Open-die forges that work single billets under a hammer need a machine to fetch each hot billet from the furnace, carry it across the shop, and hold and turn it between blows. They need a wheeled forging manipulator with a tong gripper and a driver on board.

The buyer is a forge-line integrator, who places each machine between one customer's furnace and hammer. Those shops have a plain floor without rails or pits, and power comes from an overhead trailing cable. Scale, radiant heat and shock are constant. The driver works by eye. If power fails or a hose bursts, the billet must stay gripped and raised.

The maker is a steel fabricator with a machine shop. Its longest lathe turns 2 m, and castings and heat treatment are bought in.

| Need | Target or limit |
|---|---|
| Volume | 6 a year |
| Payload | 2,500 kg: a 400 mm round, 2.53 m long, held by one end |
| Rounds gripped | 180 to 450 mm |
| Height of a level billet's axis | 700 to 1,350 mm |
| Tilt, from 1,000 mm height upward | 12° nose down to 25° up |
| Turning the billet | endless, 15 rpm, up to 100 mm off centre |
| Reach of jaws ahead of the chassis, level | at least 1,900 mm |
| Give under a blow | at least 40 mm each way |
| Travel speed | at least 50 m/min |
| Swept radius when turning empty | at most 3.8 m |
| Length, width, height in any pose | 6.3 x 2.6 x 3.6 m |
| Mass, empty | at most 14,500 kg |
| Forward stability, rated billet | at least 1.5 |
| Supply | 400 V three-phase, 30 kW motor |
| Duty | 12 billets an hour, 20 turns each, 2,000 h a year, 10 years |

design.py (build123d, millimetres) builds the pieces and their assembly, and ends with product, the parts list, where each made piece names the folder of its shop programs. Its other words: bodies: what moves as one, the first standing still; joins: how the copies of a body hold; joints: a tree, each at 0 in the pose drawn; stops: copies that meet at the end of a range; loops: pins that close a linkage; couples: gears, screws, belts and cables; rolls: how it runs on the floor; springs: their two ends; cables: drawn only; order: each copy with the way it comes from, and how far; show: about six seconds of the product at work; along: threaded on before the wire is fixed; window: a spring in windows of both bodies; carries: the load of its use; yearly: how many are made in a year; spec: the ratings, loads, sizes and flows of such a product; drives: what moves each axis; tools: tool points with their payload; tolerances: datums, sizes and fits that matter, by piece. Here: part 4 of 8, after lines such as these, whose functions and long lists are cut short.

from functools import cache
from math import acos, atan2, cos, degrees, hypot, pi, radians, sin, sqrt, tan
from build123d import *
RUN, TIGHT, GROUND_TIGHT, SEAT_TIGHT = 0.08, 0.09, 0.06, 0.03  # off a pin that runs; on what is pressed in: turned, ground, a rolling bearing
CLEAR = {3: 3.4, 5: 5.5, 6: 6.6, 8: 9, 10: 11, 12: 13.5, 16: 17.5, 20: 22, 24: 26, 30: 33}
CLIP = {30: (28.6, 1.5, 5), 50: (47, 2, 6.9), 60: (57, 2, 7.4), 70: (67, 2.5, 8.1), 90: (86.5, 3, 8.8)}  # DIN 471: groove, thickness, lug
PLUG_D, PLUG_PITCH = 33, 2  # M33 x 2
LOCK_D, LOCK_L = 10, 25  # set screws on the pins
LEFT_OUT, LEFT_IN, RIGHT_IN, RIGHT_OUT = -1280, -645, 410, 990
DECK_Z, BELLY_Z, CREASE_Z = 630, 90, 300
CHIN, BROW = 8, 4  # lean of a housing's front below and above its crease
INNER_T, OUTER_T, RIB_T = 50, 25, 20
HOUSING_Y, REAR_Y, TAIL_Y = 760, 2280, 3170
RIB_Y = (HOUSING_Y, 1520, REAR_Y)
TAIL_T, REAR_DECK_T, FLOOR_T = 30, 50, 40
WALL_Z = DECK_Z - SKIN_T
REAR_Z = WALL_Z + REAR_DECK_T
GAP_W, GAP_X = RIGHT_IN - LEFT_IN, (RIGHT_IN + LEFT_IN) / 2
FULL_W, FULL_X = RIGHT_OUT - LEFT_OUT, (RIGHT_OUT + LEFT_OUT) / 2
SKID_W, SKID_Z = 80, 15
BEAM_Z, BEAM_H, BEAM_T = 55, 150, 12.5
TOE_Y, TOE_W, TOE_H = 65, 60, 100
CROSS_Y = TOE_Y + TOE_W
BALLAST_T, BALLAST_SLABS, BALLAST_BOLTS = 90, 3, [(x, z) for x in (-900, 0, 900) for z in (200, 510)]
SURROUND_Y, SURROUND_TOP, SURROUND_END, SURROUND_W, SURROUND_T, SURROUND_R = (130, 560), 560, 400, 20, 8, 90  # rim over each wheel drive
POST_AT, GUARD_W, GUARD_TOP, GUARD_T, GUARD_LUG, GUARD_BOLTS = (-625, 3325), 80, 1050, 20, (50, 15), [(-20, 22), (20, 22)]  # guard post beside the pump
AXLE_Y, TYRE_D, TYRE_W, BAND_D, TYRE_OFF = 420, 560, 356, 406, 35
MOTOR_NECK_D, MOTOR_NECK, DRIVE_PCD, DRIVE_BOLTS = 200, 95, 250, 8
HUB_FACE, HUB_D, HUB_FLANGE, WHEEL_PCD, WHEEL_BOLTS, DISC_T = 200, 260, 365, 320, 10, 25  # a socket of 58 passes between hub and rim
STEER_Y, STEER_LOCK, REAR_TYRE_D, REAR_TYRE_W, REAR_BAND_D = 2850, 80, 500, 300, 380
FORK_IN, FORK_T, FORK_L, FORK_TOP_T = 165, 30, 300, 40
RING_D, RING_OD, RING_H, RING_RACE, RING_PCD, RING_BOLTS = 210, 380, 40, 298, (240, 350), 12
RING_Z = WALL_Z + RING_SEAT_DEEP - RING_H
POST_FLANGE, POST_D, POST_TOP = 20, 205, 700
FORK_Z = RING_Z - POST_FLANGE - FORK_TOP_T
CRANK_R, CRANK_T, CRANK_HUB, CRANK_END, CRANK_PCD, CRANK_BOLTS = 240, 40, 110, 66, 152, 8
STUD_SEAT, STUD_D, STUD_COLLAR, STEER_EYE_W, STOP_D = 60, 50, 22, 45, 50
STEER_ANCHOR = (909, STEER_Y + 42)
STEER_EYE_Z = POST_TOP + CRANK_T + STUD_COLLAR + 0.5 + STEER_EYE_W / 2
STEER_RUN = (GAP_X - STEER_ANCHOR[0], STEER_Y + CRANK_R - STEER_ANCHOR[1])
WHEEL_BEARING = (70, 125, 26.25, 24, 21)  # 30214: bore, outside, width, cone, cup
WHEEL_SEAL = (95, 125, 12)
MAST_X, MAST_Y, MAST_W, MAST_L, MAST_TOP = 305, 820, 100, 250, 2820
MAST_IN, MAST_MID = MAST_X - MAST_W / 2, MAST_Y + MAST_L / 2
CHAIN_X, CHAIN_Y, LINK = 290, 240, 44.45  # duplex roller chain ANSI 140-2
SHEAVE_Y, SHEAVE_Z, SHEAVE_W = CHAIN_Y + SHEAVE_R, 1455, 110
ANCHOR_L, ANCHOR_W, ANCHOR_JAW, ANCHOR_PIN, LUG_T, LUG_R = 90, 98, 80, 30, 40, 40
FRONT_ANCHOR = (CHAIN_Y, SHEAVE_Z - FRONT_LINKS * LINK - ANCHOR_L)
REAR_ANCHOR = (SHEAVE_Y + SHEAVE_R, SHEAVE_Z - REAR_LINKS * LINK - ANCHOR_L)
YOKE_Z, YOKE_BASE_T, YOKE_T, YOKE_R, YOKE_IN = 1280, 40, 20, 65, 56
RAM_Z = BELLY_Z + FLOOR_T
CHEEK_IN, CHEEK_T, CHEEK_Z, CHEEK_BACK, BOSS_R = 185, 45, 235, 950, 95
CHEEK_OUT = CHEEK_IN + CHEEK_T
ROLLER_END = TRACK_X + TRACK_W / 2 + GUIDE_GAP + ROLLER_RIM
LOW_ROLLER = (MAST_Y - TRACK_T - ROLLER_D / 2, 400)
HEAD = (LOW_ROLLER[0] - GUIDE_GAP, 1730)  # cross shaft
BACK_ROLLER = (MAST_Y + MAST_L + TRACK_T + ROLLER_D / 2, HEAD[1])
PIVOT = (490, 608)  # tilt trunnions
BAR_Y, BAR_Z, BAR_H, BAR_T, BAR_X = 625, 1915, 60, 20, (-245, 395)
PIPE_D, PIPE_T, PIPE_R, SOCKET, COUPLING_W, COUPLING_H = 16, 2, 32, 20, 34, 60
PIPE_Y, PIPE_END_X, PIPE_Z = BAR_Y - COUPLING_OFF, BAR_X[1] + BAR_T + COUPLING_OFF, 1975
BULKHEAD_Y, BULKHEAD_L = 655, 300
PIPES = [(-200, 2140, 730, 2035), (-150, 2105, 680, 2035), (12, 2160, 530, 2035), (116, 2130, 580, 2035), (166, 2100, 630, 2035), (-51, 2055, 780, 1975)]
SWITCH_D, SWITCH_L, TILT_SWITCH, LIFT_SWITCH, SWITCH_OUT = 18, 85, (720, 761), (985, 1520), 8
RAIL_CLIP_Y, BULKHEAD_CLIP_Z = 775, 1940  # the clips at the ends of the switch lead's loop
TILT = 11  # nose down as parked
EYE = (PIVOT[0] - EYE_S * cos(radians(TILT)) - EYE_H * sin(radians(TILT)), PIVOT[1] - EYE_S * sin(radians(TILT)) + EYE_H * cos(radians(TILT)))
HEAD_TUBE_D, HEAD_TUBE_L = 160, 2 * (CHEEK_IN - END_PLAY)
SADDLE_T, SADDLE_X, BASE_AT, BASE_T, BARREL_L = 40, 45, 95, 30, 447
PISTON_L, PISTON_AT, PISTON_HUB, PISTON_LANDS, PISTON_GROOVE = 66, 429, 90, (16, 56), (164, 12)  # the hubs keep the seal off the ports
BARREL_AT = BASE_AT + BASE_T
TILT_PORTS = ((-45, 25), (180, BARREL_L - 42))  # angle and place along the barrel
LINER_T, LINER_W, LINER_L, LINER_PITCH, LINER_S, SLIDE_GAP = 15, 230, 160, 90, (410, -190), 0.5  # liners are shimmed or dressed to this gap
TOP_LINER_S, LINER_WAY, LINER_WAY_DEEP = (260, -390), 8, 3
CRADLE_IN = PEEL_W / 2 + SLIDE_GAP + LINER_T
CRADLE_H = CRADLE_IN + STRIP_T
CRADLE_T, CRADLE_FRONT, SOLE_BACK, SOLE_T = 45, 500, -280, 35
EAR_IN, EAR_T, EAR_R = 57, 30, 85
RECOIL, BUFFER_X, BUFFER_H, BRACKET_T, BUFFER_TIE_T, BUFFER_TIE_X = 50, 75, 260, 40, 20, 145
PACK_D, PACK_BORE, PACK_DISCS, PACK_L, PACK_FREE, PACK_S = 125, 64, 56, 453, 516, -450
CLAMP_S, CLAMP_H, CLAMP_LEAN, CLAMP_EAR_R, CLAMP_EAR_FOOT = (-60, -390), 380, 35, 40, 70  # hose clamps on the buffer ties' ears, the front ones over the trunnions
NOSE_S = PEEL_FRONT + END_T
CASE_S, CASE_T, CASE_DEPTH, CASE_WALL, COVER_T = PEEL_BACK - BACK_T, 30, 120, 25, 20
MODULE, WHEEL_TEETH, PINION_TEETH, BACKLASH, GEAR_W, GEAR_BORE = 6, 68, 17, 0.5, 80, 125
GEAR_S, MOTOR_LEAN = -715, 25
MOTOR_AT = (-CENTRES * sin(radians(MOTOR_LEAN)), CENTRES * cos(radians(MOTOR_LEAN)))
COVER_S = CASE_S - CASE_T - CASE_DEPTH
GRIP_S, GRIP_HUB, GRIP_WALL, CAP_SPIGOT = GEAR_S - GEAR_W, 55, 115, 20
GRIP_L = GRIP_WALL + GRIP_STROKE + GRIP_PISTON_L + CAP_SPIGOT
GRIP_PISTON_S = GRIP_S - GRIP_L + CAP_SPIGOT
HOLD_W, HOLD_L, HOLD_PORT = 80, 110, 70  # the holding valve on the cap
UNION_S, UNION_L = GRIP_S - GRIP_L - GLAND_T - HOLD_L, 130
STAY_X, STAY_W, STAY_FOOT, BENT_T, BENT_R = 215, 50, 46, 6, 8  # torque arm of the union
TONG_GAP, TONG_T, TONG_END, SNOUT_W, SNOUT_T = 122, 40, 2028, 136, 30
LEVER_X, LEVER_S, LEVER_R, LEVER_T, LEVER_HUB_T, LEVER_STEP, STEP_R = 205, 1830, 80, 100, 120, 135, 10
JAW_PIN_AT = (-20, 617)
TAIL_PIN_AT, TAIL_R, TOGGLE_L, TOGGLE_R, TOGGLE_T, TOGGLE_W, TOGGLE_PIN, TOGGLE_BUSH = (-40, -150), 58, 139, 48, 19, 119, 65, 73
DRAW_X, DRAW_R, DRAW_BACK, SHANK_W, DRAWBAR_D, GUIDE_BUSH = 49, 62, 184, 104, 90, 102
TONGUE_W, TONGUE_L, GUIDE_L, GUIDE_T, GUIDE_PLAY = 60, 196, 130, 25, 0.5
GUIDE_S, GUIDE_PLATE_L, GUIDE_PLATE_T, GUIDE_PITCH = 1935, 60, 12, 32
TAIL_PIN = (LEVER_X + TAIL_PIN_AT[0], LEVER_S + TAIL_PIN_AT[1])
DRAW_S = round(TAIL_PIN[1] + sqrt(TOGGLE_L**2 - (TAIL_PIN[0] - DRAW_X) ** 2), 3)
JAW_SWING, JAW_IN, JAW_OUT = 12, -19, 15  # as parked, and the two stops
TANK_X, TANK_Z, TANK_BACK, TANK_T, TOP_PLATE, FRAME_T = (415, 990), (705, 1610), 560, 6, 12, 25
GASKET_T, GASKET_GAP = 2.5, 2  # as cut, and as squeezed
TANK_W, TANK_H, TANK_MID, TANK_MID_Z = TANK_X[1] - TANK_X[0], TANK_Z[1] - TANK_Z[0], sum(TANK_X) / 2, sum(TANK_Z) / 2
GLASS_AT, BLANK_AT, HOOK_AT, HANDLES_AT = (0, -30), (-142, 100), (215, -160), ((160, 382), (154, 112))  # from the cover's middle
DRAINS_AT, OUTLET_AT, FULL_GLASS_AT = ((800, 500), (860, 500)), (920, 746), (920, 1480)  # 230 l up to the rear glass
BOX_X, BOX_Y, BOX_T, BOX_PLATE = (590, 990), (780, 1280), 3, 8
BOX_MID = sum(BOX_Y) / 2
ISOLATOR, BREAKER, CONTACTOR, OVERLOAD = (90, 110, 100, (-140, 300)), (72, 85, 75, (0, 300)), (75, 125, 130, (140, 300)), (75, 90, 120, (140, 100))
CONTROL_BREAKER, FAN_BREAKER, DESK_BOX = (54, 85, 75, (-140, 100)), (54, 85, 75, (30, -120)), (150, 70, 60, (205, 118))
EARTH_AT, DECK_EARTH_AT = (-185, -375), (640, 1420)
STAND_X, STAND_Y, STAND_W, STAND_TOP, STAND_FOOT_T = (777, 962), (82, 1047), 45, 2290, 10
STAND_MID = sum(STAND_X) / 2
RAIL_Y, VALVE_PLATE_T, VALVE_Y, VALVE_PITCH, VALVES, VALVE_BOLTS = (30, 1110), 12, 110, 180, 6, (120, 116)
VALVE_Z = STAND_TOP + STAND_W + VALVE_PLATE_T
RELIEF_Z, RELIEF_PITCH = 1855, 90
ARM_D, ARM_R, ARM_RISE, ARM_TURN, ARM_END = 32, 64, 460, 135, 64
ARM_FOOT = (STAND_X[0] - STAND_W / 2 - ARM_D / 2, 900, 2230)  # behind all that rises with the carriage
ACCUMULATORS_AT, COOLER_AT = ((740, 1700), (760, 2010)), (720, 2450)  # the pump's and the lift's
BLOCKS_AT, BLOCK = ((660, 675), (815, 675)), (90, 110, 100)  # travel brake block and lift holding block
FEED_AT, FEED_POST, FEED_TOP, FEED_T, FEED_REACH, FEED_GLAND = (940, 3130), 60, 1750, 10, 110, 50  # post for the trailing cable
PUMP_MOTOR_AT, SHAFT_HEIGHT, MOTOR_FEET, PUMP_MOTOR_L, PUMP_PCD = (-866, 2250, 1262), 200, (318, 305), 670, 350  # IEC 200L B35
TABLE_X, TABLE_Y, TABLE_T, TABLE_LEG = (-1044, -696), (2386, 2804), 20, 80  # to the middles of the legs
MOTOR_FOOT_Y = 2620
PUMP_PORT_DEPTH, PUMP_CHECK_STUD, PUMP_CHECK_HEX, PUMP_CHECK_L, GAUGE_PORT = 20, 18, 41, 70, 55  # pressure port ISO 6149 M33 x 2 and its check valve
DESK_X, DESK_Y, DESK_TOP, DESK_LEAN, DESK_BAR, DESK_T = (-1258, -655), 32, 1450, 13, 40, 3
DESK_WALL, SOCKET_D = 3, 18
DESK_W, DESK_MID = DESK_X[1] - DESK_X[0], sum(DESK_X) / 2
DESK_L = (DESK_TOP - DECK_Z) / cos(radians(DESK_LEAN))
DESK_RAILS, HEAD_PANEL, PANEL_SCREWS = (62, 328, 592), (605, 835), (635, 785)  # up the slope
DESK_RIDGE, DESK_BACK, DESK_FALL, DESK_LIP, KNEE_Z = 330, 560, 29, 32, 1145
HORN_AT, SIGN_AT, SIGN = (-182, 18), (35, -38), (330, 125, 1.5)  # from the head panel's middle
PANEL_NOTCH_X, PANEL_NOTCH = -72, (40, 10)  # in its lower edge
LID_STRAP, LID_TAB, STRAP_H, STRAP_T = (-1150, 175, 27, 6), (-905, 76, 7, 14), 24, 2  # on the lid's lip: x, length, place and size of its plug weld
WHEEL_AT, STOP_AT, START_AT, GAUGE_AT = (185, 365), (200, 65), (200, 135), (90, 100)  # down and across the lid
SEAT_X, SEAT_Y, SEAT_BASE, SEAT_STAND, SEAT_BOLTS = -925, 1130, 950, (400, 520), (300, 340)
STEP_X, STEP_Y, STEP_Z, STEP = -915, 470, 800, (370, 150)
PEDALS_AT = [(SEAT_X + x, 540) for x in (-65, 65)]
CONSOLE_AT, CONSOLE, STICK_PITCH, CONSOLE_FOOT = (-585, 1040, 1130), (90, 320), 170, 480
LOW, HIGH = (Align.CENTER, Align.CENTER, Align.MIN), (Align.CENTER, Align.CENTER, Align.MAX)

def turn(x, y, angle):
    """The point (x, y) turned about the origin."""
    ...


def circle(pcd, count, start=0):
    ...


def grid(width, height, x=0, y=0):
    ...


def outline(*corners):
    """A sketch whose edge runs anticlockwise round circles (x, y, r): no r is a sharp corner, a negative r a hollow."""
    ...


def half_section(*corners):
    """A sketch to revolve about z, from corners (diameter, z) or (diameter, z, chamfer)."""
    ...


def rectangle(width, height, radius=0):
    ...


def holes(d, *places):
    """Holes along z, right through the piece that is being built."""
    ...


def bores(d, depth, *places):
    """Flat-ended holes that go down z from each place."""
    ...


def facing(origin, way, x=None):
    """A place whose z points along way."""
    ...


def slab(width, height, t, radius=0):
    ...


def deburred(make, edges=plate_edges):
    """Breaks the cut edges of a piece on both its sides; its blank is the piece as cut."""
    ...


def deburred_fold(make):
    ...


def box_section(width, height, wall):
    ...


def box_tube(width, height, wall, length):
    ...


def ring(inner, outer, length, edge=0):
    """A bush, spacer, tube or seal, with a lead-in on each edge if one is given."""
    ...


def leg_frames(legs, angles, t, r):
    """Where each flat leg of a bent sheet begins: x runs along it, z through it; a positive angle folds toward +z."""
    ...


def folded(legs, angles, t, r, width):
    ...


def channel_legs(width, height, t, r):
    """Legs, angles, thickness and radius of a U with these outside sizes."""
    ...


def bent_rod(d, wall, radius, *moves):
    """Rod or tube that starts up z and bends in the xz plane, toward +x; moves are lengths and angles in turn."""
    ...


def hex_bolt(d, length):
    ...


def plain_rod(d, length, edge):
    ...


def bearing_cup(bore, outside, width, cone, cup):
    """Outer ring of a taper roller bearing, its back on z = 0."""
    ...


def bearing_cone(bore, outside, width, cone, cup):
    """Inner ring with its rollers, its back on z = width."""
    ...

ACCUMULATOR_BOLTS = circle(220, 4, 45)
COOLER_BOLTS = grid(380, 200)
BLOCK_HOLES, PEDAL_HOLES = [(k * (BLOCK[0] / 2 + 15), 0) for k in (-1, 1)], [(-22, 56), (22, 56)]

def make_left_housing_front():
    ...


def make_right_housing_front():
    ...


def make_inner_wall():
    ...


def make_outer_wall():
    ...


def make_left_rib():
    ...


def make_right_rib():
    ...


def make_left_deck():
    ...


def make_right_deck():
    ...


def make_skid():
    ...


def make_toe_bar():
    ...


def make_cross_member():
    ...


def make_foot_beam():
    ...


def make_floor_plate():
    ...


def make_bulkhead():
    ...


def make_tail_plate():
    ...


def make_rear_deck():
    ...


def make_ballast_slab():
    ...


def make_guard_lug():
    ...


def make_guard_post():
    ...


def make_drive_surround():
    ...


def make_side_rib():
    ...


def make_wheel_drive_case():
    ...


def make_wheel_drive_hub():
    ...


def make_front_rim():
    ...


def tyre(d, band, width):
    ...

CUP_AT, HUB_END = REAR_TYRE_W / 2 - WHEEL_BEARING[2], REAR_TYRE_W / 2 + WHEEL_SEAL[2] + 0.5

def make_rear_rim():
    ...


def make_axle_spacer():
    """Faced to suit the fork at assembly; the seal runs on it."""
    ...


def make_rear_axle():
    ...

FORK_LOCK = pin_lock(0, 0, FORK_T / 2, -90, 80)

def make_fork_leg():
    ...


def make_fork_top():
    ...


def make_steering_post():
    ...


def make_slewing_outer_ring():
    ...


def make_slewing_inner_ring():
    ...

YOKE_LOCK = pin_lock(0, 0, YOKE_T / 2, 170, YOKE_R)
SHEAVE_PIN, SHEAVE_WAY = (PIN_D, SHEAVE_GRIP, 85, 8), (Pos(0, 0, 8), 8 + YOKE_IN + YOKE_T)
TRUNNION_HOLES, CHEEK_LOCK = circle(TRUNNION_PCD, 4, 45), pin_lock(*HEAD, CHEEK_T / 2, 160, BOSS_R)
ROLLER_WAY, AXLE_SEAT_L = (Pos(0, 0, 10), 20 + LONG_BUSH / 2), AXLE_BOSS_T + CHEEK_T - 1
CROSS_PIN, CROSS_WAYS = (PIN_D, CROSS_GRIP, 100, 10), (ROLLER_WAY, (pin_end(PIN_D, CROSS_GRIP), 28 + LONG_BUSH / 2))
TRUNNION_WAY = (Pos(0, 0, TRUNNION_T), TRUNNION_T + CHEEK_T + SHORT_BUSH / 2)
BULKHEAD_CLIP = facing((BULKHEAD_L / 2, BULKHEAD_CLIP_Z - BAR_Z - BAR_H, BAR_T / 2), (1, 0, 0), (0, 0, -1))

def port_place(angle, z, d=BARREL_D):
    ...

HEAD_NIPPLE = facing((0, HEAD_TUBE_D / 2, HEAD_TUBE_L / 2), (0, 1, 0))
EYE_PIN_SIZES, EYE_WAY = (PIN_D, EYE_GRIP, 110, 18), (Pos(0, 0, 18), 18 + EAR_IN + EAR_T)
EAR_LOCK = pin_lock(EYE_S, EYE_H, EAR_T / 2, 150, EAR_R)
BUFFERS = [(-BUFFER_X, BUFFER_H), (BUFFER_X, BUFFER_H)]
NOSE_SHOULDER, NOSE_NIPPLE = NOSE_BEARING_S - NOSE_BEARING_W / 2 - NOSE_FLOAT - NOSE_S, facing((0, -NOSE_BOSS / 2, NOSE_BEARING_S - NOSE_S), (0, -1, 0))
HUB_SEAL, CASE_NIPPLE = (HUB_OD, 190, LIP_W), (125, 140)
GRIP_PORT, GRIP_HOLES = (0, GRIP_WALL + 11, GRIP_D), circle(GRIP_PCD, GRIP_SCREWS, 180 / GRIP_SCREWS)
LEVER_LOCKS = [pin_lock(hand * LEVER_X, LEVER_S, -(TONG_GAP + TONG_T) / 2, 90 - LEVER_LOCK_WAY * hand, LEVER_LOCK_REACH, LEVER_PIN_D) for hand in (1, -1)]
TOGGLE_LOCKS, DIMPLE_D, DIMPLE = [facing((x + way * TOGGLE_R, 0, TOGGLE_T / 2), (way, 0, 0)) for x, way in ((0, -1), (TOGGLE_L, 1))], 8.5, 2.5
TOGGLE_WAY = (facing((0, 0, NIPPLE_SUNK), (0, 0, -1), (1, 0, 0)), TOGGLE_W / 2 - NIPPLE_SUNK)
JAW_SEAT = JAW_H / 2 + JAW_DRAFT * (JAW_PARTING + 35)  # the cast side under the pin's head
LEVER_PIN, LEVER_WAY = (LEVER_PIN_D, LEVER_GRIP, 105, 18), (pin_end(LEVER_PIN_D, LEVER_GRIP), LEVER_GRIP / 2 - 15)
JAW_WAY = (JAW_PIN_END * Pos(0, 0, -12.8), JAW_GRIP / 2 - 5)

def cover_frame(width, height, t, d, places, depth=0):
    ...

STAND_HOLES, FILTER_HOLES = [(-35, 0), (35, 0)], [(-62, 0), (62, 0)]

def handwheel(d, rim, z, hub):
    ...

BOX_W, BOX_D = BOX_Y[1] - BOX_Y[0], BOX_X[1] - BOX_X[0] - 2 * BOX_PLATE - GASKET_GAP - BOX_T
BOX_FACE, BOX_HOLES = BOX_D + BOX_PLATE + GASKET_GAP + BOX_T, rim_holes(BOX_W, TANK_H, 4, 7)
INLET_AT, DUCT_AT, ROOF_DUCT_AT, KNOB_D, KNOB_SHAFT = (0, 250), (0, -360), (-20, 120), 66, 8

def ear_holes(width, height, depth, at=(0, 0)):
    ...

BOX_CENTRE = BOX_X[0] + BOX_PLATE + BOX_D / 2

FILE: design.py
@deburred
def make_cabinet_roof():
    with BuildPart() as roof:
        extrude(rectangle(BOX_D, BOX_W - 2 * BOX_T), TOP_PLATE)
        with Locations((STAND_MID - BOX_CENTRE, STAND_Y[1] - BOX_MID)):
            holes(10, *STAND_HOLES)
        holes(50, ROOF_DUCT_AT)
    return roof.part


@deburred
def make_cabinet_frame():
    return cover_frame(BOX_W, TANK_H, BOX_PLATE, 8, BOX_HOLES)


def make_cabinet_gasket():
    return cover_frame(BOX_W, TANK_H, GASKET_T, CLEAR[8], BOX_HOLES)


@deburred
def make_cabinet_cover():
    with BuildPart() as cover:
        extrude(rectangle(BOX_W, TANK_H, 5), BOX_T)
        holes(CLEAR[8], *BOX_HOLES)
        holes(22.3, ISOLATOR[3])
    return cover.part


def switchgear(width, height, depth, _):
    with BuildPart() as device:
        extrude(rectangle(30, height + 32, 4), 5)
        extrude(rectangle(width, height, 2), 0.7 * depth)
        extrude(rectangle(width - 6, 0.5 * height, 2), depth)
        bores(CLEAR[5], 5, *[(x, y, 5) for x, y in ear_holes(width, height, depth)])
    return device.part


def make_isolator():
    """Its square extension shaft enters the handle, which lets the cover go only when it is off."""
    with BuildPart() as isolator:
        add(switchgear(*ISOLATOR))
        Box(KNOB_SHAFT, KNOB_SHAFT, BOX_FACE + 6, align=LOW)
    return isolator.part


def make_isolator_handle():
    with BuildPart() as handle:
        revolve(half_section((0, -15), (22, -15), (22, 0), (KNOB_D, 0), (KNOB_D, 14, 2), (0, 14)), Axis.Z)
        with Locations((0, 0, 14)):
            Box(14, KNOB_D - 8, 18, align=LOW)
        with Locations((0, 0, 10)):
            Box(KNOB_SHAFT + 0.1, KNOB_SHAFT + 0.1, 25, align=HIGH, mode=Mode.SUBTRACT)
    return handle.part


def make_supply_inlet():
    with BuildPart() as inlet:
        extrude(rectangle(100, 100, 8), 8)
        revolve(half_section((0, -30), (62, -30), (62, 8), (82, 8), (82, 110), (70, 110), (70, 40), (0, 40)), Axis.Z)
        holes(CLEAR[5], *grid(80, 80))
    return inlet.part


CONNECTOR_L = 280


def make_supply_connector():
    with BuildPart() as connector:
        revolve(half_section((0, 42), (69.6, 42, 2), (69.6, 110), (82, 110), (82, 92), (104, 92), (104, 125), (92, 130), (92, 220), (56, 250), (56, CONNECTOR_L), (0, CONNECTOR_L)), Axis.Z)
    return connector.part


def make_feed_post():
    return box_tube(FEED_POST, FEED_POST, 5, FEED_TOP - REAR_Z)


def make_feed_plate():
    with BuildPart() as plate:
        with BuildSketch():
            with Locations((0, FEED_REACH / 2)):
                RectangleRounded(FEED_POST + 30, FEED_POST + 30 + FEED_REACH, 15)
        extrude(amount=FEED_T)
        holes(FEED_GLAND, (0, FEED_REACH))
    return plate.part


def make_feed_gland():
    """Clamps the trailing cable, which leaves by its bell mouth for the shop's overhead festoon."""
    with BuildPart() as gland:
        revolve(half_section((32, -FEED_T), (FEED_GLAND, -FEED_T), (FEED_GLAND, 0), (66, 0), (66, 35), (50, 40), (84, 90), (76, 90), (32, 40)), Axis.Z)
    return gland.part


def grommet(hole, t, *leads):
    """It grips each cable in a hole of its own."""
    with BuildPart() as part:
        revolve(half_section((0, -3), (hole + 4, -3), (hole + 4, 0), (hole + 0.4, 0), (hole + 0.4, t), (hole + 4, t), (hole + 4, t + 3), (0, t + 3)), Axis.Z)
        for d, x, y in leads:
            holes(d, (x, y))
    return part.part


# ================================================================ valve stand
VALVE_PLACES = [(STAND_MID, VALVE_Y + k * VALVE_PITCH) for k in range(VALVES)]
RELIEF_HOLES = [(0, -30), (0, 30)]


def make_stand_foot():
    with BuildPart() as foot:
        extrude(rectangle(STAND_X[1] - STAND_X[0] + STAND_W + 10, STAND_W + 20, 5), STAND_FOOT_T)
        holes(CLEAR[10], *STAND_HOLES)
    return foot.part


def make_stand_post():
    return box_tube(STAND_W, STAND_W, 4, STAND_TOP - TANK_Z[1] - STAND_FOOT_T)


RAIL_CLIP = facing((-STAND_W / 2, 0, RAIL_Y[1] - RAIL_CLIP_Y), (-1, 0, 0), (0, 0, -1))


def stand_rail_blank():
    return box_tube(STAND_W, STAND_W, 4, RAIL_Y[1] - RAIL_Y[0])


def make_stand_rail():
    """Both rails are made alike; the left one's thread takes the switch lead's clip."""
    with BuildPart() as rail:
        add(deburred(stand_rail_blank)())
        bores(5, STAND_W / 2, RAIL_CLIP)
    return rail.part


def make_stand_cross_plate():
    with BuildPart() as plate:
        extrude(rectangle(STAND_X[1] - STAND_X[0] - STAND_W, 100), STAND_FOOT_T)
        with Locations((-RELIEF_PITCH / 2, 0), (RELIEF_PITCH / 2, 0)):
            holes(8, *RELIEF_HOLES)
    return plate.part


@deburred
def make_valve_plate():
    left, right = STAND_X[0] - 12, STAND_X[1] + 30
    with BuildPart() as plate:
        extrude(outline((left, RAIL_Y[0]), (1052, RAIL_Y[0]), (1052, RAIL_Y[0] + 30), (right, RAIL_Y[0] + 30), (right, RAIL_Y[1]), (left, RAIL_Y[1])), VALVE_PLATE_T)
        with BuildSketch():
            with Locations(*VALVE_PLACES):
                RectangleRounded(130, 76, 12)
        extrude(amount=VALVE_PLATE_T, mode=Mode.SUBTRACT)
        with Locations(*VALVE_PLACES):
            holes(10, *grid(*VALVE_BOLTS))
    return plate.part


def make_directional_valve():
    """Main stage on its sub-plate, with the solenoid pilot on top; ports P, A, B, T look down."""
    with BuildPart() as valve:
        with Locations((0, 0, 58)):
            Box(250, 72, 72)
        fillet(valve.edges().filter_by(Axis.X), 10)
        extrude(rectangle(150, 140, 8), 18)
        extrude(rectangle(170, 92, 10), 96)
        extrude(rectangle(84, 60, 6), 112)
        extrude(rectangle(58, 48, 4), 168)
        with Locations(Location((0, 0, 142), (0, 90, 0))):
            Cylinder(22, 164)
        with Locations(*grid(80, 36)):
            Cylinder(13, 40, align=HIGH)
        with Locations(*[Location((hand * 125, y, 58 + z), (0, 90, 0)) for hand in (-1, 1) for y, z in grid(46, 46)]):
            Cylinder(6, 10, mode=Mode.SUBTRACT)  # end cap screws
        bores(CLEAR[10], 18, *[(x, y, 18) for x, y in grid(*VALVE_BOLTS)])
    return valve.part


def make_relief_valve():
    with BuildPart() as valve:
        extrude(rectangle(46, 86, 4), 40)
        with Locations(Location((0, -43, 20), (90, 0, 0))):
            Cylinder(14, 60, align=LOW)
        holes(CLEAR[8], *RELIEF_HOLES)
    return valve.part


CABLE_ARM = (ARM_D, 3, ARM_R, ARM_RISE, ARM_TURN, ARM_END)


def make_cable_arm():
    return bent_rod(*CABLE_ARM)


def make_junction_box():
    """Screws on to the end of the cable arm, which seats on z = 0."""
    with BuildPart() as box:
        revolve(half_section((ARM_D, -16), (42, -16), (42, 12), (22, 80), (22, 108), (0, 108), (0, 0), (ARM_D, 0)), Axis.Z)
        with Locations((0, 0, 46)):
            Box(72, 60, 72)
        with Locations(Location((-36, 0, 50), (0, 90, 0))):
            Cylinder(24, 36)
    return box.part


def make_accumulator():
    with BuildPart() as shell:
        revolve(half_section((0, 0), (250, 0), (250, 10), (90, 10), (90, 70), (170, 120, 25), (170, 480, 25), (50, 540), (50, 575), (0, 575)), Axis.Z)
        holes(CLEAR[10], *ACCUMULATOR_BOLTS)
    return shell.part


def valve_block():
    """A bought block of cartridge valves on its foot."""
    width, depth, height = BLOCK
    with BuildPart() as block:
        extrude(rectangle(width + 60, 50, 6), 10)
        extrude(rectangle(width, depth, 4), height)
        with Locations(*[facing((x, -depth / 2, 65), (0, -1, 0)) for x in (-22, 22)]):
            Cylinder(13, 35, align=LOW)
        holes(CLEAR[10], *BLOCK_HOLES)
    return block.part


def make_oil_cooler():
    with BuildPart() as cooler:
        extrude(rectangle(420, 240, 6), 8)
        extrude(rectangle(420, 110, 6), 440)
        with Locations(facing((0, 55, 230), (0, 1, 0))):
            Cone(180, 165, 50, align=LOW)
            Cylinder(70, 150, align=LOW)
        holes(CLEAR[10], *COOLER_BOLTS)
    return cooler.part


# ================================================================ power unit
MOTOR_BOLTS = grid(*MOTOR_FEET, PUMP_MOTOR_AT[0], MOTOR_FOOT_Y)
PUMP_HOLES = circle(PUMP_PCD, 4, 45)
TABLE_Z = PUMP_MOTOR_AT[2] - SHAFT_HEIGHT - TABLE_T


def make_motor_table_leg():
    return box_tube(TABLE_LEG, TABLE_LEG, 5, TABLE_Z - REAR_Z)


@deburred
def make_motor_table():
    (x0, x1), (y0, y1) = TABLE_X, TABLE_Y
    with BuildPart() as table:
        extrude(outline(*[(x, y, 66) for x, y in ((x0, y0), (x1, y0), (x1, y1), (x0, y1))]), TABLE_T)
        holes(16, *MOTOR_BOLTS)
    return table.part


def make_pump_motor():
    """Along z from its fan cowl; y points down to the feet."""
    feet = MOTOR_FOOT_Y - PUMP_MOTOR_AT[1]
    with BuildPart() as motor:
        revolve(half_section((0, 0), (385, 0, 22), (385, 160), (330, 160), (330, PUMP_MOTOR_L - 18), (400, PUMP_MOTOR_L - 18), (400, PUMP_MOTOR_L), (0, PUMP_MOTOR_L)), Axis.Z)
        with Locations(*[Rot(0, 0, a) * Pos(0, -175, 380) for a in range(-120, 121, 15)]):
            Box(6, 26, 440)  # cooling ribs
        with Locations((0, SHAFT_HEIGHT - 12, feet)):
            Box(MOTOR_FEET[0] + 70, 24, MOTOR_FEET[1] + 70)
        with Locations((0, SHAFT_HEIGHT - 40, feet)):
            Box(200, 60, MOTOR_FEET[1] + 70)
        with Locations((-205, 0, feet)):
            Box(100, 170, 190)  # terminal box
        bores(19, 24, *[facing((x, SHAFT_HEIGHT, feet + z), (0, 1, 0)) for x, z in grid(*MOTOR_FEET)])
        bores(16, 18, *[(x, y, PUMP_MOTOR_L) for x, y in PUMP_HOLES])
    return motor.part


PUMP_INLET, PUMP_OUTLET = [facing((0, 90, z), (0, 1, 0), (0, 0, 1)) for z in (325, 245)]


def make_tandem_pump():
    """The motor's shaft and the coupling lie inside its bell housing and are left out"""
    with BuildPart() as pump:
        revolve(half_section((0, 0), (400, 0), (400, 20), (310, 20), (210, 190), (210, 210), (0, 210)), Axis.Z)
        with Locations((0, 0, 210)):
            add(slab(150, 180, 150, 45))
        with Locations((0, 0, 360)):
            add(slab(110, 130, 110, 35))
        holes(CLEAR[16], *PUMP_HOLES)
        bores(PLUG_D, PUMP_PORT_DEPTH, PUMP_OUTLET)
    return pump.part


def make_pump_check_valve():
    """Keeps the accumulator from driving the pump backward when the motor stops; its passage is left out"""
    with BuildPart() as valve:
        with BuildSketch():
            RegularPolygon(PUMP_CHECK_HEX / 2, 6, major_radius=False)
        extrude(amount=PUMP_CHECK_L)
        revolve(half_section((0, 0), (PLUG_D, 0), (PLUG_D, -PUMP_CHECK_STUD, 1), (0, -PUMP_CHECK_STUD)), Axis.Z)
    return valve.part


# ================================================================ driver's station
DESK_IN = DESK_W - 2 * DESK_T
PANEL_HOLES = grid(DESK_IN - DESK_BAR, PANEL_SCREWS[1] - PANEL_SCREWS[0], 0, (sum(PANEL_SCREWS) - sum(HEAD_PANEL)) / 2)
DESK_BROW = DESK_Y + (DESK_TOP - DECK_Z) * tan(radians(DESK_LEAN))
COLUMN_HOLES, STICK_HOLES = grid(58, 58), [(0, -38), (0, 38)]


def make_desk_post():
    """Its front face on y = 0, both ends sawn level; a socket reaches the panel's nuts through the rear wall."""
    with BuildPart() as post:
        with BuildSketch():
            with Locations((0, DESK_BAR / 2)):
                add(box_section(DESK_BAR, DESK_BAR, DESK_WALL))
        extrude(amount=DESK_L + DESK_BAR)
        level = (0, *turn(0, 1, DESK_LEAN))
        split(bisect_by=Plane((0, 0, 0), z_dir=level), keep=Keep.TOP)
        split(bisect_by=Plane((0, 0, DESK_L), z_dir=level), keep=Keep.BOTTOM)
        bores(CLEAR[6], DESK_WALL, *[facing((0, 0, z), (0, -1, 0)) for z in PANEL_SCREWS])
        bores(SOCKET_D, DESK_WALL, *[facing((0, DESK_BAR, z), (0, 1, 0)) for z in PANEL_SCREWS])
    return post.part


def make_desk_rail():
    return box_tube(DESK_BAR, DESK_BAR, DESK_WALL, DESK_IN - 2 * DESK_BAR)


@deburred
def make_desk_side():
    fall = (DESK_BACK - DESK_RIDGE) * tan(radians(DESK_FALL))
    with BuildPart() as side:
        extrude(outline((DESK_Y, DECK_Z), (DESK_BACK, DECK_Z), (DESK_BACK, DESK_TOP - fall), (DESK_RIDGE - 1.3, DESK_TOP - 5, 5), (DESK_BROW, DESK_TOP)), DESK_T)
    return side.part


@deburred
def make_knee_panel():
    with BuildPart() as panel:
        extrude(rectangle(DESK_IN, 350), DESK_T)
        holes(CLEAR[5], *ear_holes(*DESK_BOX))
    return panel.part


@deburred
def make_head_panel():
    with BuildPart() as panel:
        extrude(rectangle(DESK_W, HEAD_PANEL[1] - HEAD_PANEL[0], 3), DESK_T)
        holes(CLEAR[6], *PANEL_HOLES)
        holes(CLEAR[6], HORN_AT)
        with Locations((PANEL_NOTCH_X, (HEAD_PANEL[0] - HEAD_PANEL[1]) / 2)):
            add(slab(PANEL_NOTCH[0], 2 * PANEL_NOTCH[1], DESK_T, 3), mode=Mode.SUBTRACT)
    return panel.part

def lid_legs():
    """Lip, top and sloping panel of the desk's lid; z = 0 is its inside."""
    brow, ridge = DESK_T * tan(radians(90 - DESK_LEAN) / 2), DESK_T * tan(radians(DESK_FALL) / 2)
    top = DESK_RIDGE - DESK_BROW + (DESK_T + 0.3) / cos(radians(DESK_LEAN)) - brow - ridge
    return (DESK_LIP - brow, top, (DESK_BACK - DESK_RIDGE) / cos(radians(DESK_FALL)) - ridge), (DESK_LEAN - 90, -DESK_FALL), DESK_T, DESK_T


def on_lid(down, across):
    """A place on the outside of the sloping panel."""
    return leg_frames(*lid_legs())[2] * Pos(down, DESK_W - across, DESK_T)


@deburred_fold
def make_desk_lid():
    with BuildPart() as lid:
        add(folded(*lid_legs(), DESK_W))
        bores(44, DESK_T, on_lid(*WHEEL_AT))
        bores(CLEAR[10], DESK_T, *[on_lid(*WHEEL_AT) * Pos(x, y) for x, y in COLUMN_HOLES])
        bores(22.3, DESK_T, on_lid(*STOP_AT), on_lid(*START_AT), on_lid(*GAUGE_AT))
    return lid.part


def lid_strap(_, length, x, d):
    with BuildPart() as strap:
        extrude(rectangle(length, STRAP_H), STRAP_T)
        holes(d, (x, 0))
    return strap.part


def make_lid_strap():
    return lid_strap(*LID_STRAP)


def make_lid_tab():
    return lid_strap(*LID_TAB)


@deburred
def make_name_plate():
    return slab(*SIGN, 3)


def make_horn():
    with BuildPart() as horn:
        revolve(half_section((0, -10), (6, -10), (6, 0), (74, 0), (74, 14, 3), (14, 14), (14, 8), (0, 8)), Axis.Z)
    return horn.part


def make_steering_unit():
    """Under the lid, whose top is z = 0."""
    with BuildPart() as unit:
        with Locations((0, 0, -DESK_T - 130)):
            add(slab(84, 84, 130, 12))
        revolve(half_section((0, -DESK_T), (42, -DESK_T), (42, 25), (0, 25)), Axis.Z)
        bores(20.1, 70, (0, 0, 25))
        bores(10, 18, *[(x, y, -DESK_T) for x, y in COLUMN_HOLES])
    return unit.part


def make_steering_unit_shaft():
    return plain_rod(20, 95, 1)


def make_steering_wheel():
    with BuildPart() as wheel:
        revolve(half_section((20, 25.5), (60, 25.5), (70, 58, 4), (0, 58), (0, 50.1), (20, 50.1)), Axis.Z)
        add(handwheel(330, 24, 50, 25))
    return wheel.part


def panel_device(head_d, head_h, depth):
    """A button or gauge for a 22.3 panel hole, with an M22 x 1.5 neck."""
    with BuildPart() as device:
        revolve(half_section((0, -depth), (22, -depth), (22, 0), (29.5, 0), (29.5, 11), (head_d, 13), (head_d, head_h, 4), (0, head_h)), Axis.Z)
    return device.part


SEAT_LEGS = channel_legs(SEAT_STAND[1], SEAT_BASE - DECK_Z, BENT_T, BENT_R)
STEP_LEGS = channel_legs(STEP[0], STEP_Z - DECK_Z, BENT_T, BENT_R)


@deburred_fold
def make_seat_stand():
    top = leg_frames(*SEAT_LEGS)[1]
    with BuildPart() as stand:
        add(folded(*SEAT_LEGS, SEAT_STAND[0]))
        bores(CLEAR[8], BENT_T, *[top * Pos(SEAT_LEGS[0][1] / 2 + x, SEAT_STAND[0] / 2 + y, BENT_T) for x, y in grid(*SEAT_BOLTS[::-1])])
    return stand.part


@deburred_fold
def make_foot_rest():
    """It also guards the pedals beneath it."""
    return folded(*STEP_LEGS, STEP[1])


def make_seat():
    with BuildPart() as seat:
        with Locations((0, -15, 85)):
            Box(490, 470, 110)
        fillet(seat.edges(), 35)
        with BuildPart() as back:
            with Locations(Location((0, 223, 355), (-8, 0, 0))):
                Box(505, 90, 520)
            fillet(back.edges(), 40)
        extrude(rectangle(SEAT_BOLTS[0] + 40, SEAT_BOLTS[1] + 40, 10), 32)
        bores(8, 20, *[(x, y, 20) for x, y in grid(*SEAT_BOLTS)])
    return seat.part


def make_pedal():
    with BuildPart() as pedal:
        extrude(rectangle(70, 134, 6), 8)
        extrude(rectangle(60, 70, 6), 40)
        with Locations(Location((0, 0, 44), (-18, 0, 0))):
            Box(70, 90, 12)
        bores(CLEAR[6], 8, *[(x, y, 8) for x, y in PEDAL_HOLES])
    return pedal.part


CONSOLE_POST_X = LEFT_IN + DESK_BAR / 2


def make_console_post():
    return box_tube(DESK_BAR, DESK_BAR, DESK_WALL, CONSOLE_AT[2] - CONSOLE_FOOT)


@deburred
def make_console_plate():
    with BuildPart() as plate:
        with BuildSketch():
            with Locations((-10, 0)):
                RectangleRounded(CONSOLE[0] + 20, CONSOLE[1], 10)
        extrude(amount=BENT_T)
        with Locations((0, -STICK_PITCH / 2), (0, STICK_PITCH / 2)):
            holes(46)
            holes(6, *STICK_HOLES)
    return plate.part


def make_joystick():
    with BuildPart() as stick:
        extrude(rectangle(70, 96, 8), 6)
        revolve(half_section((0, -80), (44, -80), (44, 6), (56, 6), (20, 60), (12, 60), (12, 130), (32, 138), (34, 175, 8), (0, 175)), Axis.Z)
        holes(CLEAR[6], *STICK_HOLES)
    return stick.part


# ================================================================ where things stand
def side(x, y=0, z=0):
    """Sketched in (y, z), thick toward +x."""
    return Pos(x, y, z) * Location(Plane.YZ)


def front(y, x=0, z=0):
    """Sketched in (x, z), thick toward the front."""
    return Pos(x, y, z) * Location(Plane.XZ)


def outward(hand, x, y, z):
    return facing((hand * x, y, z), (hand, 0, 0), (0, 1, 0))


def up(z, x=0, y=0):
    return Pos(x, y, z)


def on(place, points, z=0):
    return [place * Pos(x, y, z) for x, y in points]


def under(place, points, z=0):
    return [spot * Rot(180, 0, 0) for spot in on(place, points, z)]


def clip_seat(pin, d, grip):
    return pin * up(-grip - CLIP[d][1] - 0.07)


def fwd(s, x=0, h=0):
    """On the peel, looking forward: sketched in (x, h)."""
    return PEEL * Pos(x, -s, h) * Rot(90, 0, 0)


def back(s, x=0, h=0):
    return fwd(s, x, h) * Rot(180, 0, 0)


def flank(angle, out, s=0, across=0):
    """On the peel's top (0), right (90), underside (180) or left (-90), x running forward."""
    return PEEL * Rot(0, angle, 0) * facing((across, -s, out), (0, 0, 1), (0, -1, 0))


HANDS = (-1, 1)  # left, right
PEEL = Location((0, *PIVOT), (TILT, 0, 0))
TONG = PEEL * Rot(0, 0, 180)
HALVES = [TONG, TONG * Rot(0, 180, 0)]
LEVERS = [half * Pos(LEVER_X, LEVER_S) for half in HALVES]
LINKS = [half * Pos(DRAW_X, DRAW_S) * Rot(0, 0, degrees(atan2(TAIL_PIN[1] - DRAW_S, TAIL_PIN[0] - DRAW_X))) for half in HALVES]
JAWS = [lever * Pos(*JAW_PIN_AT) * Rot(0, 0, -JAW_SWING) for lever in LEVERS]
LEVER_PINS = [TONG * Pos(-hand * LEVER_X, LEVER_S, TONG_GAP / 2 + TONG_T) for hand in HANDS]
JAW_PINS = [TONG * Pos(-hand * (LEVER_X + JAW_PIN_AT[0]), LEVER_S + JAW_PIN_AT[1], JAW_SEAT) for hand in HANDS]
TOGGLE_PINS = [facing((link * Pos(x, 0)).position, Plane(TONG).z_dir, way * Plane(link).x_dir) * up(-TOGGLE_W / 2) for x, way in ((0, -1), (TOGGLE_L, 1)) for link in LINKS]
TOGGLE_PLATES = [link * up(way * (TOGGLE_W - TOGGLE_T) / 2 - TOGGLE_T / 2) for link, ways in zip(LINKS, (HANDS, HANDS[::-1])) for way in ways]
TOGGLE_SCREWS = [p * lock * up(20 - TOGGLE_R + (TOGGLE_PIN + GROUND_TIGHT) / 2 - DIMPLE - 0.5) for p in TOGGLE_PLATES for lock in TOGGLE_LOCKS]
GUIDES = [flank(90 * hand, TONGUE_W / 2 + GUIDE_PLAY + GUIDE_PLATE_T, GUIDE_S) for hand in HANDS]
LINERS = [(90 * hand, CRADLE_IN, CRADLE_T, s) for hand in HANDS for s in LINER_S] + [(angle, CRADLE_H, SOLE_T, s) for angle, stations in ((180, LINER_S), (0, TOP_LINER_S)) for s in stations]
PACKS = [fwd(PACK_S, *at) for at in BUFFERS]
MOTOR_CLAMPS, UNION_CLAMPS = ([PEEL * facing((hand * BUFFER_TIE_X, -s, CLAMP_H), (-hand, 0, 0), (0, *turn(1, 0, way * CLAMP_LEAN))) for s, way in zip(CLAMP_S, (-1, 1))] for hand in HANDS)
MESH = 90 + MOTOR_LEAN
MOTOR = fwd(COVER_S - COVER_T, *MOTOR_AT) * Rot(0, 0, MOTOR_LEAN)
PINION = fwd(COVER_S - COVER_T, *MOTOR_AT) * Rot(0, 0, 180 + MESH + (MESH * WHEEL_TEETH + 180) / PINION_TEETH)
CAP_PLACE, HOLD, UNION = back(GRIP_S - GRIP_L), back(UNION_S + HOLD_L), back(UNION_S)
CYLINDER = facing((0, *HEAD), (0, EYE[0] - HEAD[0], EYE[1] - HEAD[1]), (1, 0, 0))
BARREL, GLAND = CYLINDER * up(BARREL_AT), CYLINDER * up(BARREL_AT + BARREL_L)
PISTON, GRIP_PISTON = CYLINDER * up(PISTON_AT), fwd(GRIP_PISTON_S)
FITTINGS = [BARREL * port_place(*p) for p in TILT_PORTS] + [back(GRIP_S) * port_place(*GRIP_PORT)]
EYE_PIN, CROSS_SHAFT = side(EAR_IN + EAR_T, *EYE), side(ROLLER_END + 0.5, *HEAD)
ROLLERS = [outward(hand, ROLLER_END, *at) for at in (HEAD, LOW_ROLLER, BACK_ROLLER) for hand in HANDS]
TRUNNIONS = [outward(hand, CHEEK_OUT, *PIVOT) for hand in HANDS]
AXLE_BOSSES = [outward(hand, CHEEK_OUT, *at) for at in (LOW_ROLLER, BACK_ROLLER) for hand in HANDS]
SWITCHES = [outward(1, CHEEK_IN, *TILT_SWITCH), outward(1, CHEEK_OUT + SWITCH_OUT, *LIFT_SWITCH) * Rot(180, 0, 0)]
SHEAVES = [outward(hand, CHAIN_X, SHEAVE_Y, SHEAVE_Z) for hand in HANDS]
SHEAVE_PINS = [p * up(YOKE_IN + YOKE_T) for p in SHEAVES]
ANCHORS = [side(hand * CHAIN_X, *at) for at in (FRONT_ANCHOR, REAR_ANCHOR) for hand in HANDS]
ANCHOR_PINS = [facing(p.position, (way, 0, 0), (0, 0, 1)) * up(ANCHOR_JAW / 2) for p, way in zip(ANCHORS, (*HANDS[::-1], *HANDS))]
RISERS = [Location((x, PIPE_Y, PIPE_Z), (0, 0, degrees(atan2(y - PIPE_Y, PIPE_END_X - x)))) for x, _, y, _ in PIPES]
COUPLINGS = [Pos(x, PIPE_Y, PIPE_Z) for x, *_ in PIPES] + [Pos(PIPE_END_X, y, z) for *_, y, z in PIPES]
HOSE_END = SOCKET - COUPLING_H
PIPE_BULKHEAD, RAILS = side(BAR_X[1], BULKHEAD_Y, BAR_Z + BAR_H), [front(RAIL_Y[1], x, STAND_TOP + STAND_W / 2) for x in STAND_X]
LEAD_CLIPS = [RAILS[0] * RAIL_CLIP, PIPE_BULKHEAD * BULKHEAD_CLIP]
STAND_PIPES = [COUPLINGS[k] * up(HOSE_END) * Rot(0, 0, -90) for k in (5, 2)]
DRIVES = [outward(-1, INNER_T - LEFT_IN, AXLE_Y, TYRE_D / 2), outward(1, INNER_T + RIGHT_IN, AXLE_Y, TYRE_D / 2)]
STEERING, REAR_HUB, GUARD = Pos(GAP_X, STEER_Y), side(GAP_X, STEER_Y, REAR_TYRE_D / 2), front(POST_AT[1], POST_AT[0], REAR_Z)
HUB_ENDS = [REAR_HUB * Rot(180, 0, 0), REAR_HUB]
STUDS = [STEERING * Pos(0, CRANK_R, POST_TOP + CRANK_T), Pos(*STEER_ANCHOR, POST_TOP + CRANK_T)]
STOP_OFF = turn(0, CRANK_END + STOP_D / 2, degrees(acos((CRANK_HUB - CRANK_END) / CRANK_R)))
STOPS = [turn(way * STOP_OFF[0], CRANK_R + STOP_OFF[1], way * STEER_LOCK) for way in HANDS]
STEER_RAM = facing((*STEER_ANCHOR, STEER_EYE_Z), (*STEER_RUN, 0), (0, 0, 1))
COVER, WALL_MID = front(0, TANK_MID, TANK_MID_Z), (BELLY_Z + WALL_Z) / 2
BACK_PLATE, CABINET_REAR = side(BOX_X[0] + BOX_PLATE, BOX_MID, TANK_MID_Z), front(BOX_Y[1], BOX_CENTRE, TANK_MID_Z)
INLET = under(CABINET_REAR, [INLET_AT])[0]
RELIEFS = [front(STAND_Y[0] - STAND_FOOT_T, STAND_MID + hand * RELIEF_PITCH / 2, RELIEF_Z) for hand in HANDS]
ARM = Location(ARM_FOOT, (0, 0, 180))
ARM_TIP = ARM * Pos(ARM_R, 0, ARM_RISE) * Rot(0, ARM_TURN, 0) * Pos(-ARM_R, 0, ARM_END)
PUMP_MOTOR = facing(PUMP_MOTOR_AT, (0, 1, 0), (1, 0, 0))
PUMP_PORTS = [PUMP_MOTOR * up(PUMP_MOTOR_L) * port for port in (PUMP_INLET, PUMP_OUTLET)]
DESK = Location((0, DESK_Y, DECK_Z), (-DESK_LEAN, 0, 0))
PANEL = DESK * front(-DESK_T, DESK_MID, sum(HEAD_PANEL) / 2)
LID = DESK * facing((DESK_X[1], -DESK_T - 0.3, DESK_L - (DESK_T + 0.3) * tan(radians(DESK_LEAN)) - DESK_LIP), (0, -1, 0), (0, 0, 1))
COLUMN, DEVICES = LID * on_lid(*WHEEL_AT), [LID * on_lid(*at) for at in (STOP_AT, START_AT, GAUGE_AT)]
STRAPS = [LID * Pos(STRAP_H / 2 + 2, DESK_X[1] - x, DESK_T) * Rot(0, 0, -90) for x, *_ in (LID_STRAP, LID_TAB)]
STICKS = [Pos(*CONSOLE_AT) * Pos(0, hand * STICK_PITCH / 2, BENT_T) for hand in HANDS]
HEAD_TUBE, ROLLER_AXLES = side(-HEAD_TUBE_L / 2, *HEAD), [p * up(0.5) for p in ROLLERS[2:]]
NIPPLES = [*[p * SHEAVE_WAY[0] for p in SHEAVE_PINS], *[p * ROLLER_WAY[0] for p in ROLLER_AXLES], *[CROSS_SHAFT * mouth for mouth, _ in CROSS_WAYS], *[p * TRUNNION_WAY[0] for p in TRUNNIONS],
           HEAD_TUBE * HEAD_NIPPLE, EYE_PIN * EYE_WAY[0], fwd(NOSE_S) * NOSE_NIPPLE, back(COVER_S - COVER_T, *CASE_NIPPLE), *[p * LEVER_WAY[0] for p in LEVER_PINS],
           *[flank(angle, out + t, s) for angle, out, t, s in LINERS[4:]], *[p * TOGGLE_WAY[0] for p in TOGGLE_PINS], *[p * JAW_WAY[0] for p in JAW_PINS]]
FORK_LEGS, CHEEKS = [REAR_HUB * up(x) for x in (-FORK_IN - FORK_T, FORK_IN)], [side(x) for x in (-CHEEK_OUT, CHEEK_IN)]
YOKE_CHEEKS = [side(hand * CHAIN_X + x, SHEAVE_Y, SHEAVE_Z) for hand in HANDS for x in (-YOKE_IN - YOKE_T, YOKE_IN)]
EARS = [flank(-90, out) for out in (EAR_IN, -EAR_IN - EAR_T)]
PIN_LOCKS = [p * place * up(LOCK_L - wall) for ears, locks in ((FORK_LEGS, [FORK_LOCK]), (YOKE_CHEEKS, [YOKE_LOCK]), (CHEEKS, [CHEEK_LOCK]), (EARS, [EAR_LOCK]), ([TONG], LEVER_LOCKS))
             for p in ears for place, wall in locks]
DRAINS, EARTHS = on(up(TANK_Z[1]), DRAINS_AT), [BACK_PLATE * Pos(*EARTH_AT), Location((*DECK_EARTH_AT, DECK_Z), (0, 0, -45))]
KNEE, OUTLET = front(DESK_BACK - DESK_T, DESK_MID, KNEE_Z), facing((OUTLET_AT[0], TANK_BACK, OUTLET_AT[1]), Vector(0, 1, 0))
GLASSES, KNOB = [COVER * Pos(*GLASS_AT), facing((FULL_GLASS_AT[0], TANK_BACK, FULL_GLASS_AT[1]), Vector(0, 1, 0))], BACK_PLATE * Pos(*ISOLATOR[3], BOX_FACE)
TREADS, BLOCKS, ACCUMULATORS = [on(up(DECK_Z), places) for places in (PEDALS_AT, BLOCKS_AT, ACCUMULATORS_AT)]
VALVE_SEATS, FEED = on(up(VALVE_Z), VALVE_PLACES), Pos(FEED_AT[0], FEED_AT[1] + FEED_REACH, FEED_TOP + FEED_T)

if __name__ == "__main__":
    chin, rise = turn(1, 0, CHIN), turn(0, 1, CHIN)
    chin_y = (CREASE_Z - BELLY_Z) * tan(radians(CHIN))
    assembly = Compound(children=[
        *[side(x) * make_inner_wall() for x in (LEFT_IN - INNER_T, RIGHT_IN)],  # Inner wall
        *[side(x) * make_outer_wall() for x in (LEFT_OUT, RIGHT_OUT - OUTER_T)],  # Outer wall
        facing((LEFT_OUT, chin_y, BELLY_Z), (0, *chin), (0, *rise)) * make_left_housing_front(),  # Left housing front-1
        facing((RIGHT_IN, chin_y, BELLY_Z), (0, *chin), (0, *rise)) * make_right_housing_front(),  # Right housing front-1
        *[front(y + RIB_T / 2, (LEFT_OUT + OUTER_T + LEFT_IN - INNER_T) / 2, WALL_MID) * make_left_rib() for y in RIB_Y],  # Left rib
        *[front(y + RIB_T / 2, (RIGHT_OUT - OUTER_T + RIGHT_IN + INNER_T) / 2, WALL_MID) * make_right_rib() for y in RIB_Y],  # Right rib
        Pos((LEFT_OUT + LEFT_IN) / 2, (HOUSING_Y + REAR_Y) / 2, WALL_Z) * make_left_deck(),  # Left deck-1
        up(WALL_Z) * make_right_deck(),  # Right deck-1
        up(WALL_Z) * make_rear_deck(),  # Rear deck-1
        *[side(x) * make_skid() for x in (LEFT_IN - SKID_W, RIGHT_IN)],  # Skid
        side(LEFT_IN, TOE_Y + TOE_W / 2, BEAM_Z + TOE_H / 2) * make_toe_bar(),  # Toe bar-1
        side(LEFT_IN, CROSS_Y + BEAM_H / 2, BEAM_Z + BEAM_H / 2) * make_cross_member(),  # Cross member-1
        side(LEFT_IN, MAST_MID, BEAM_Z + BEAM_H / 2) * make_foot_beam(),  # Foot beam-1
        up(BELLY_Z) * make_floor_plate(),  # Floor plate-1
        front(REAR_Y + TAIL_T, GAP_X, WALL_MID) * make_bulkhead(),  # Bulkhead-1
        front(TAIL_Y + TAIL_T, FULL_X) * make_tail_plate(),  # Tail plate-1
        Pos(LEFT_IN + 30, MAST_Y - 50, RAM_Z) * make_side_rib(),  # Side rib-1

        *[front(TAIL_Y + TAIL_T + k * BALLAST_T, FULL_X) * make_ballast_slab() for k in range(1, BALLAST_SLABS + 1)],  # Ballast slab
        *[p * hex_bolt(24, 300) for p in under(front(TAIL_Y + TAIL_T + BALLAST_SLABS * BALLAST_T, FULL_X), BALLAST_BOLTS)],  # Ballast bolt
        GUARD * make_guard_lug(),  # Guard lug-1
        GUARD * up(-GUARD_T) * make_guard_post(),  # Guard post-1
        *[p * hex_bolt(10, 35) for p in on(GUARD, GUARD_BOLTS, GUARD_LUG[1])],  # Guard bolt
        *[side(x) * make_drive_surround() for x in (LEFT_IN, RIGHT_IN - SURROUND_T)],  # Drive surround
        # wheels and steering
        *[p * make_wheel_drive_case() for p in DRIVES],  # Wheel motor case
        *[p * make_wheel_drive_hub() for p in DRIVES],  # Wheel motor hub
        *[p * hex_bolt(20, 80) for drive in DRIVES for p in under(drive, circle(DRIVE_PCD, DRIVE_BOLTS, 22.5), -INNER_T)],  # Wheel motor bolt
        *[p * make_front_rim() for p in DRIVES],  # Front rim
        *[p * up(TYRE_OFF + TYRE_W / 2) * tyre(TYRE_D, BAND_D, TYRE_W) for p in DRIVES],  # Front tyre
        *[p * hex_bolt(20, 55) for drive in DRIVES for p in on(drive, circle(WHEEL_PCD, WHEEL_BOLTS), HUB_FACE + DISC_T)],  # Wheel bolt
        STEERING * up(RING_Z) * make_slewing_outer_ring(),  # Slewing outer ring-1
        STEERING * up(RING_Z) * make_slewing_inner_ring(),  # Slewing inner ring-1
        *[p * hex_bolt(12, 80) for p in on(STEERING, circle(RING_PCD[1], RING_BOLTS), REAR_Z)],  # Slewing ring bolt
        STEERING * up(RING_Z - POST_FLANGE) * make_steering_post(),  # Steering post-1
        STEERING * up(FORK_Z) * make_fork_top(),  # Fork top-1
        *[p * make_fork_leg() for p in FORK_LEGS],  # Fork leg
        *[p * hex_bolt(12, 90) for p in under(STEERING, circle(RING_PCD[0], RING_BOLTS), FORK_Z)],  # Fork bolt
        REAR_HUB * make_rear_rim(),  # Rear rim-1
        REAR_HUB * tyre(REAR_TYRE_D, REAR_BAND_D, REAR_TYRE_W),  # Rear tyre-1
        *[p * up(CUP_AT) * bearing_cup(*WHEEL_BEARING) for p in HUB_ENDS],  # Wheel bearing cup
        *[p * up(CUP_AT) * bearing_cone(*WHEEL_BEARING) for p in HUB_ENDS],  # Wheel bearing cone
        *[p * up(HUB_END - WHEEL_SEAL[2]) * ring(*WHEEL_SEAL) for p in HUB_ENDS],  # Wheel seal
        *[p * up(REAR_TYRE_W / 2) * make_axle_spacer() for p in HUB_ENDS],  # Axle spacer
        REAR_HUB * up(FORK_IN + FORK_T) * make_rear_axle(),  # Rear axle-1
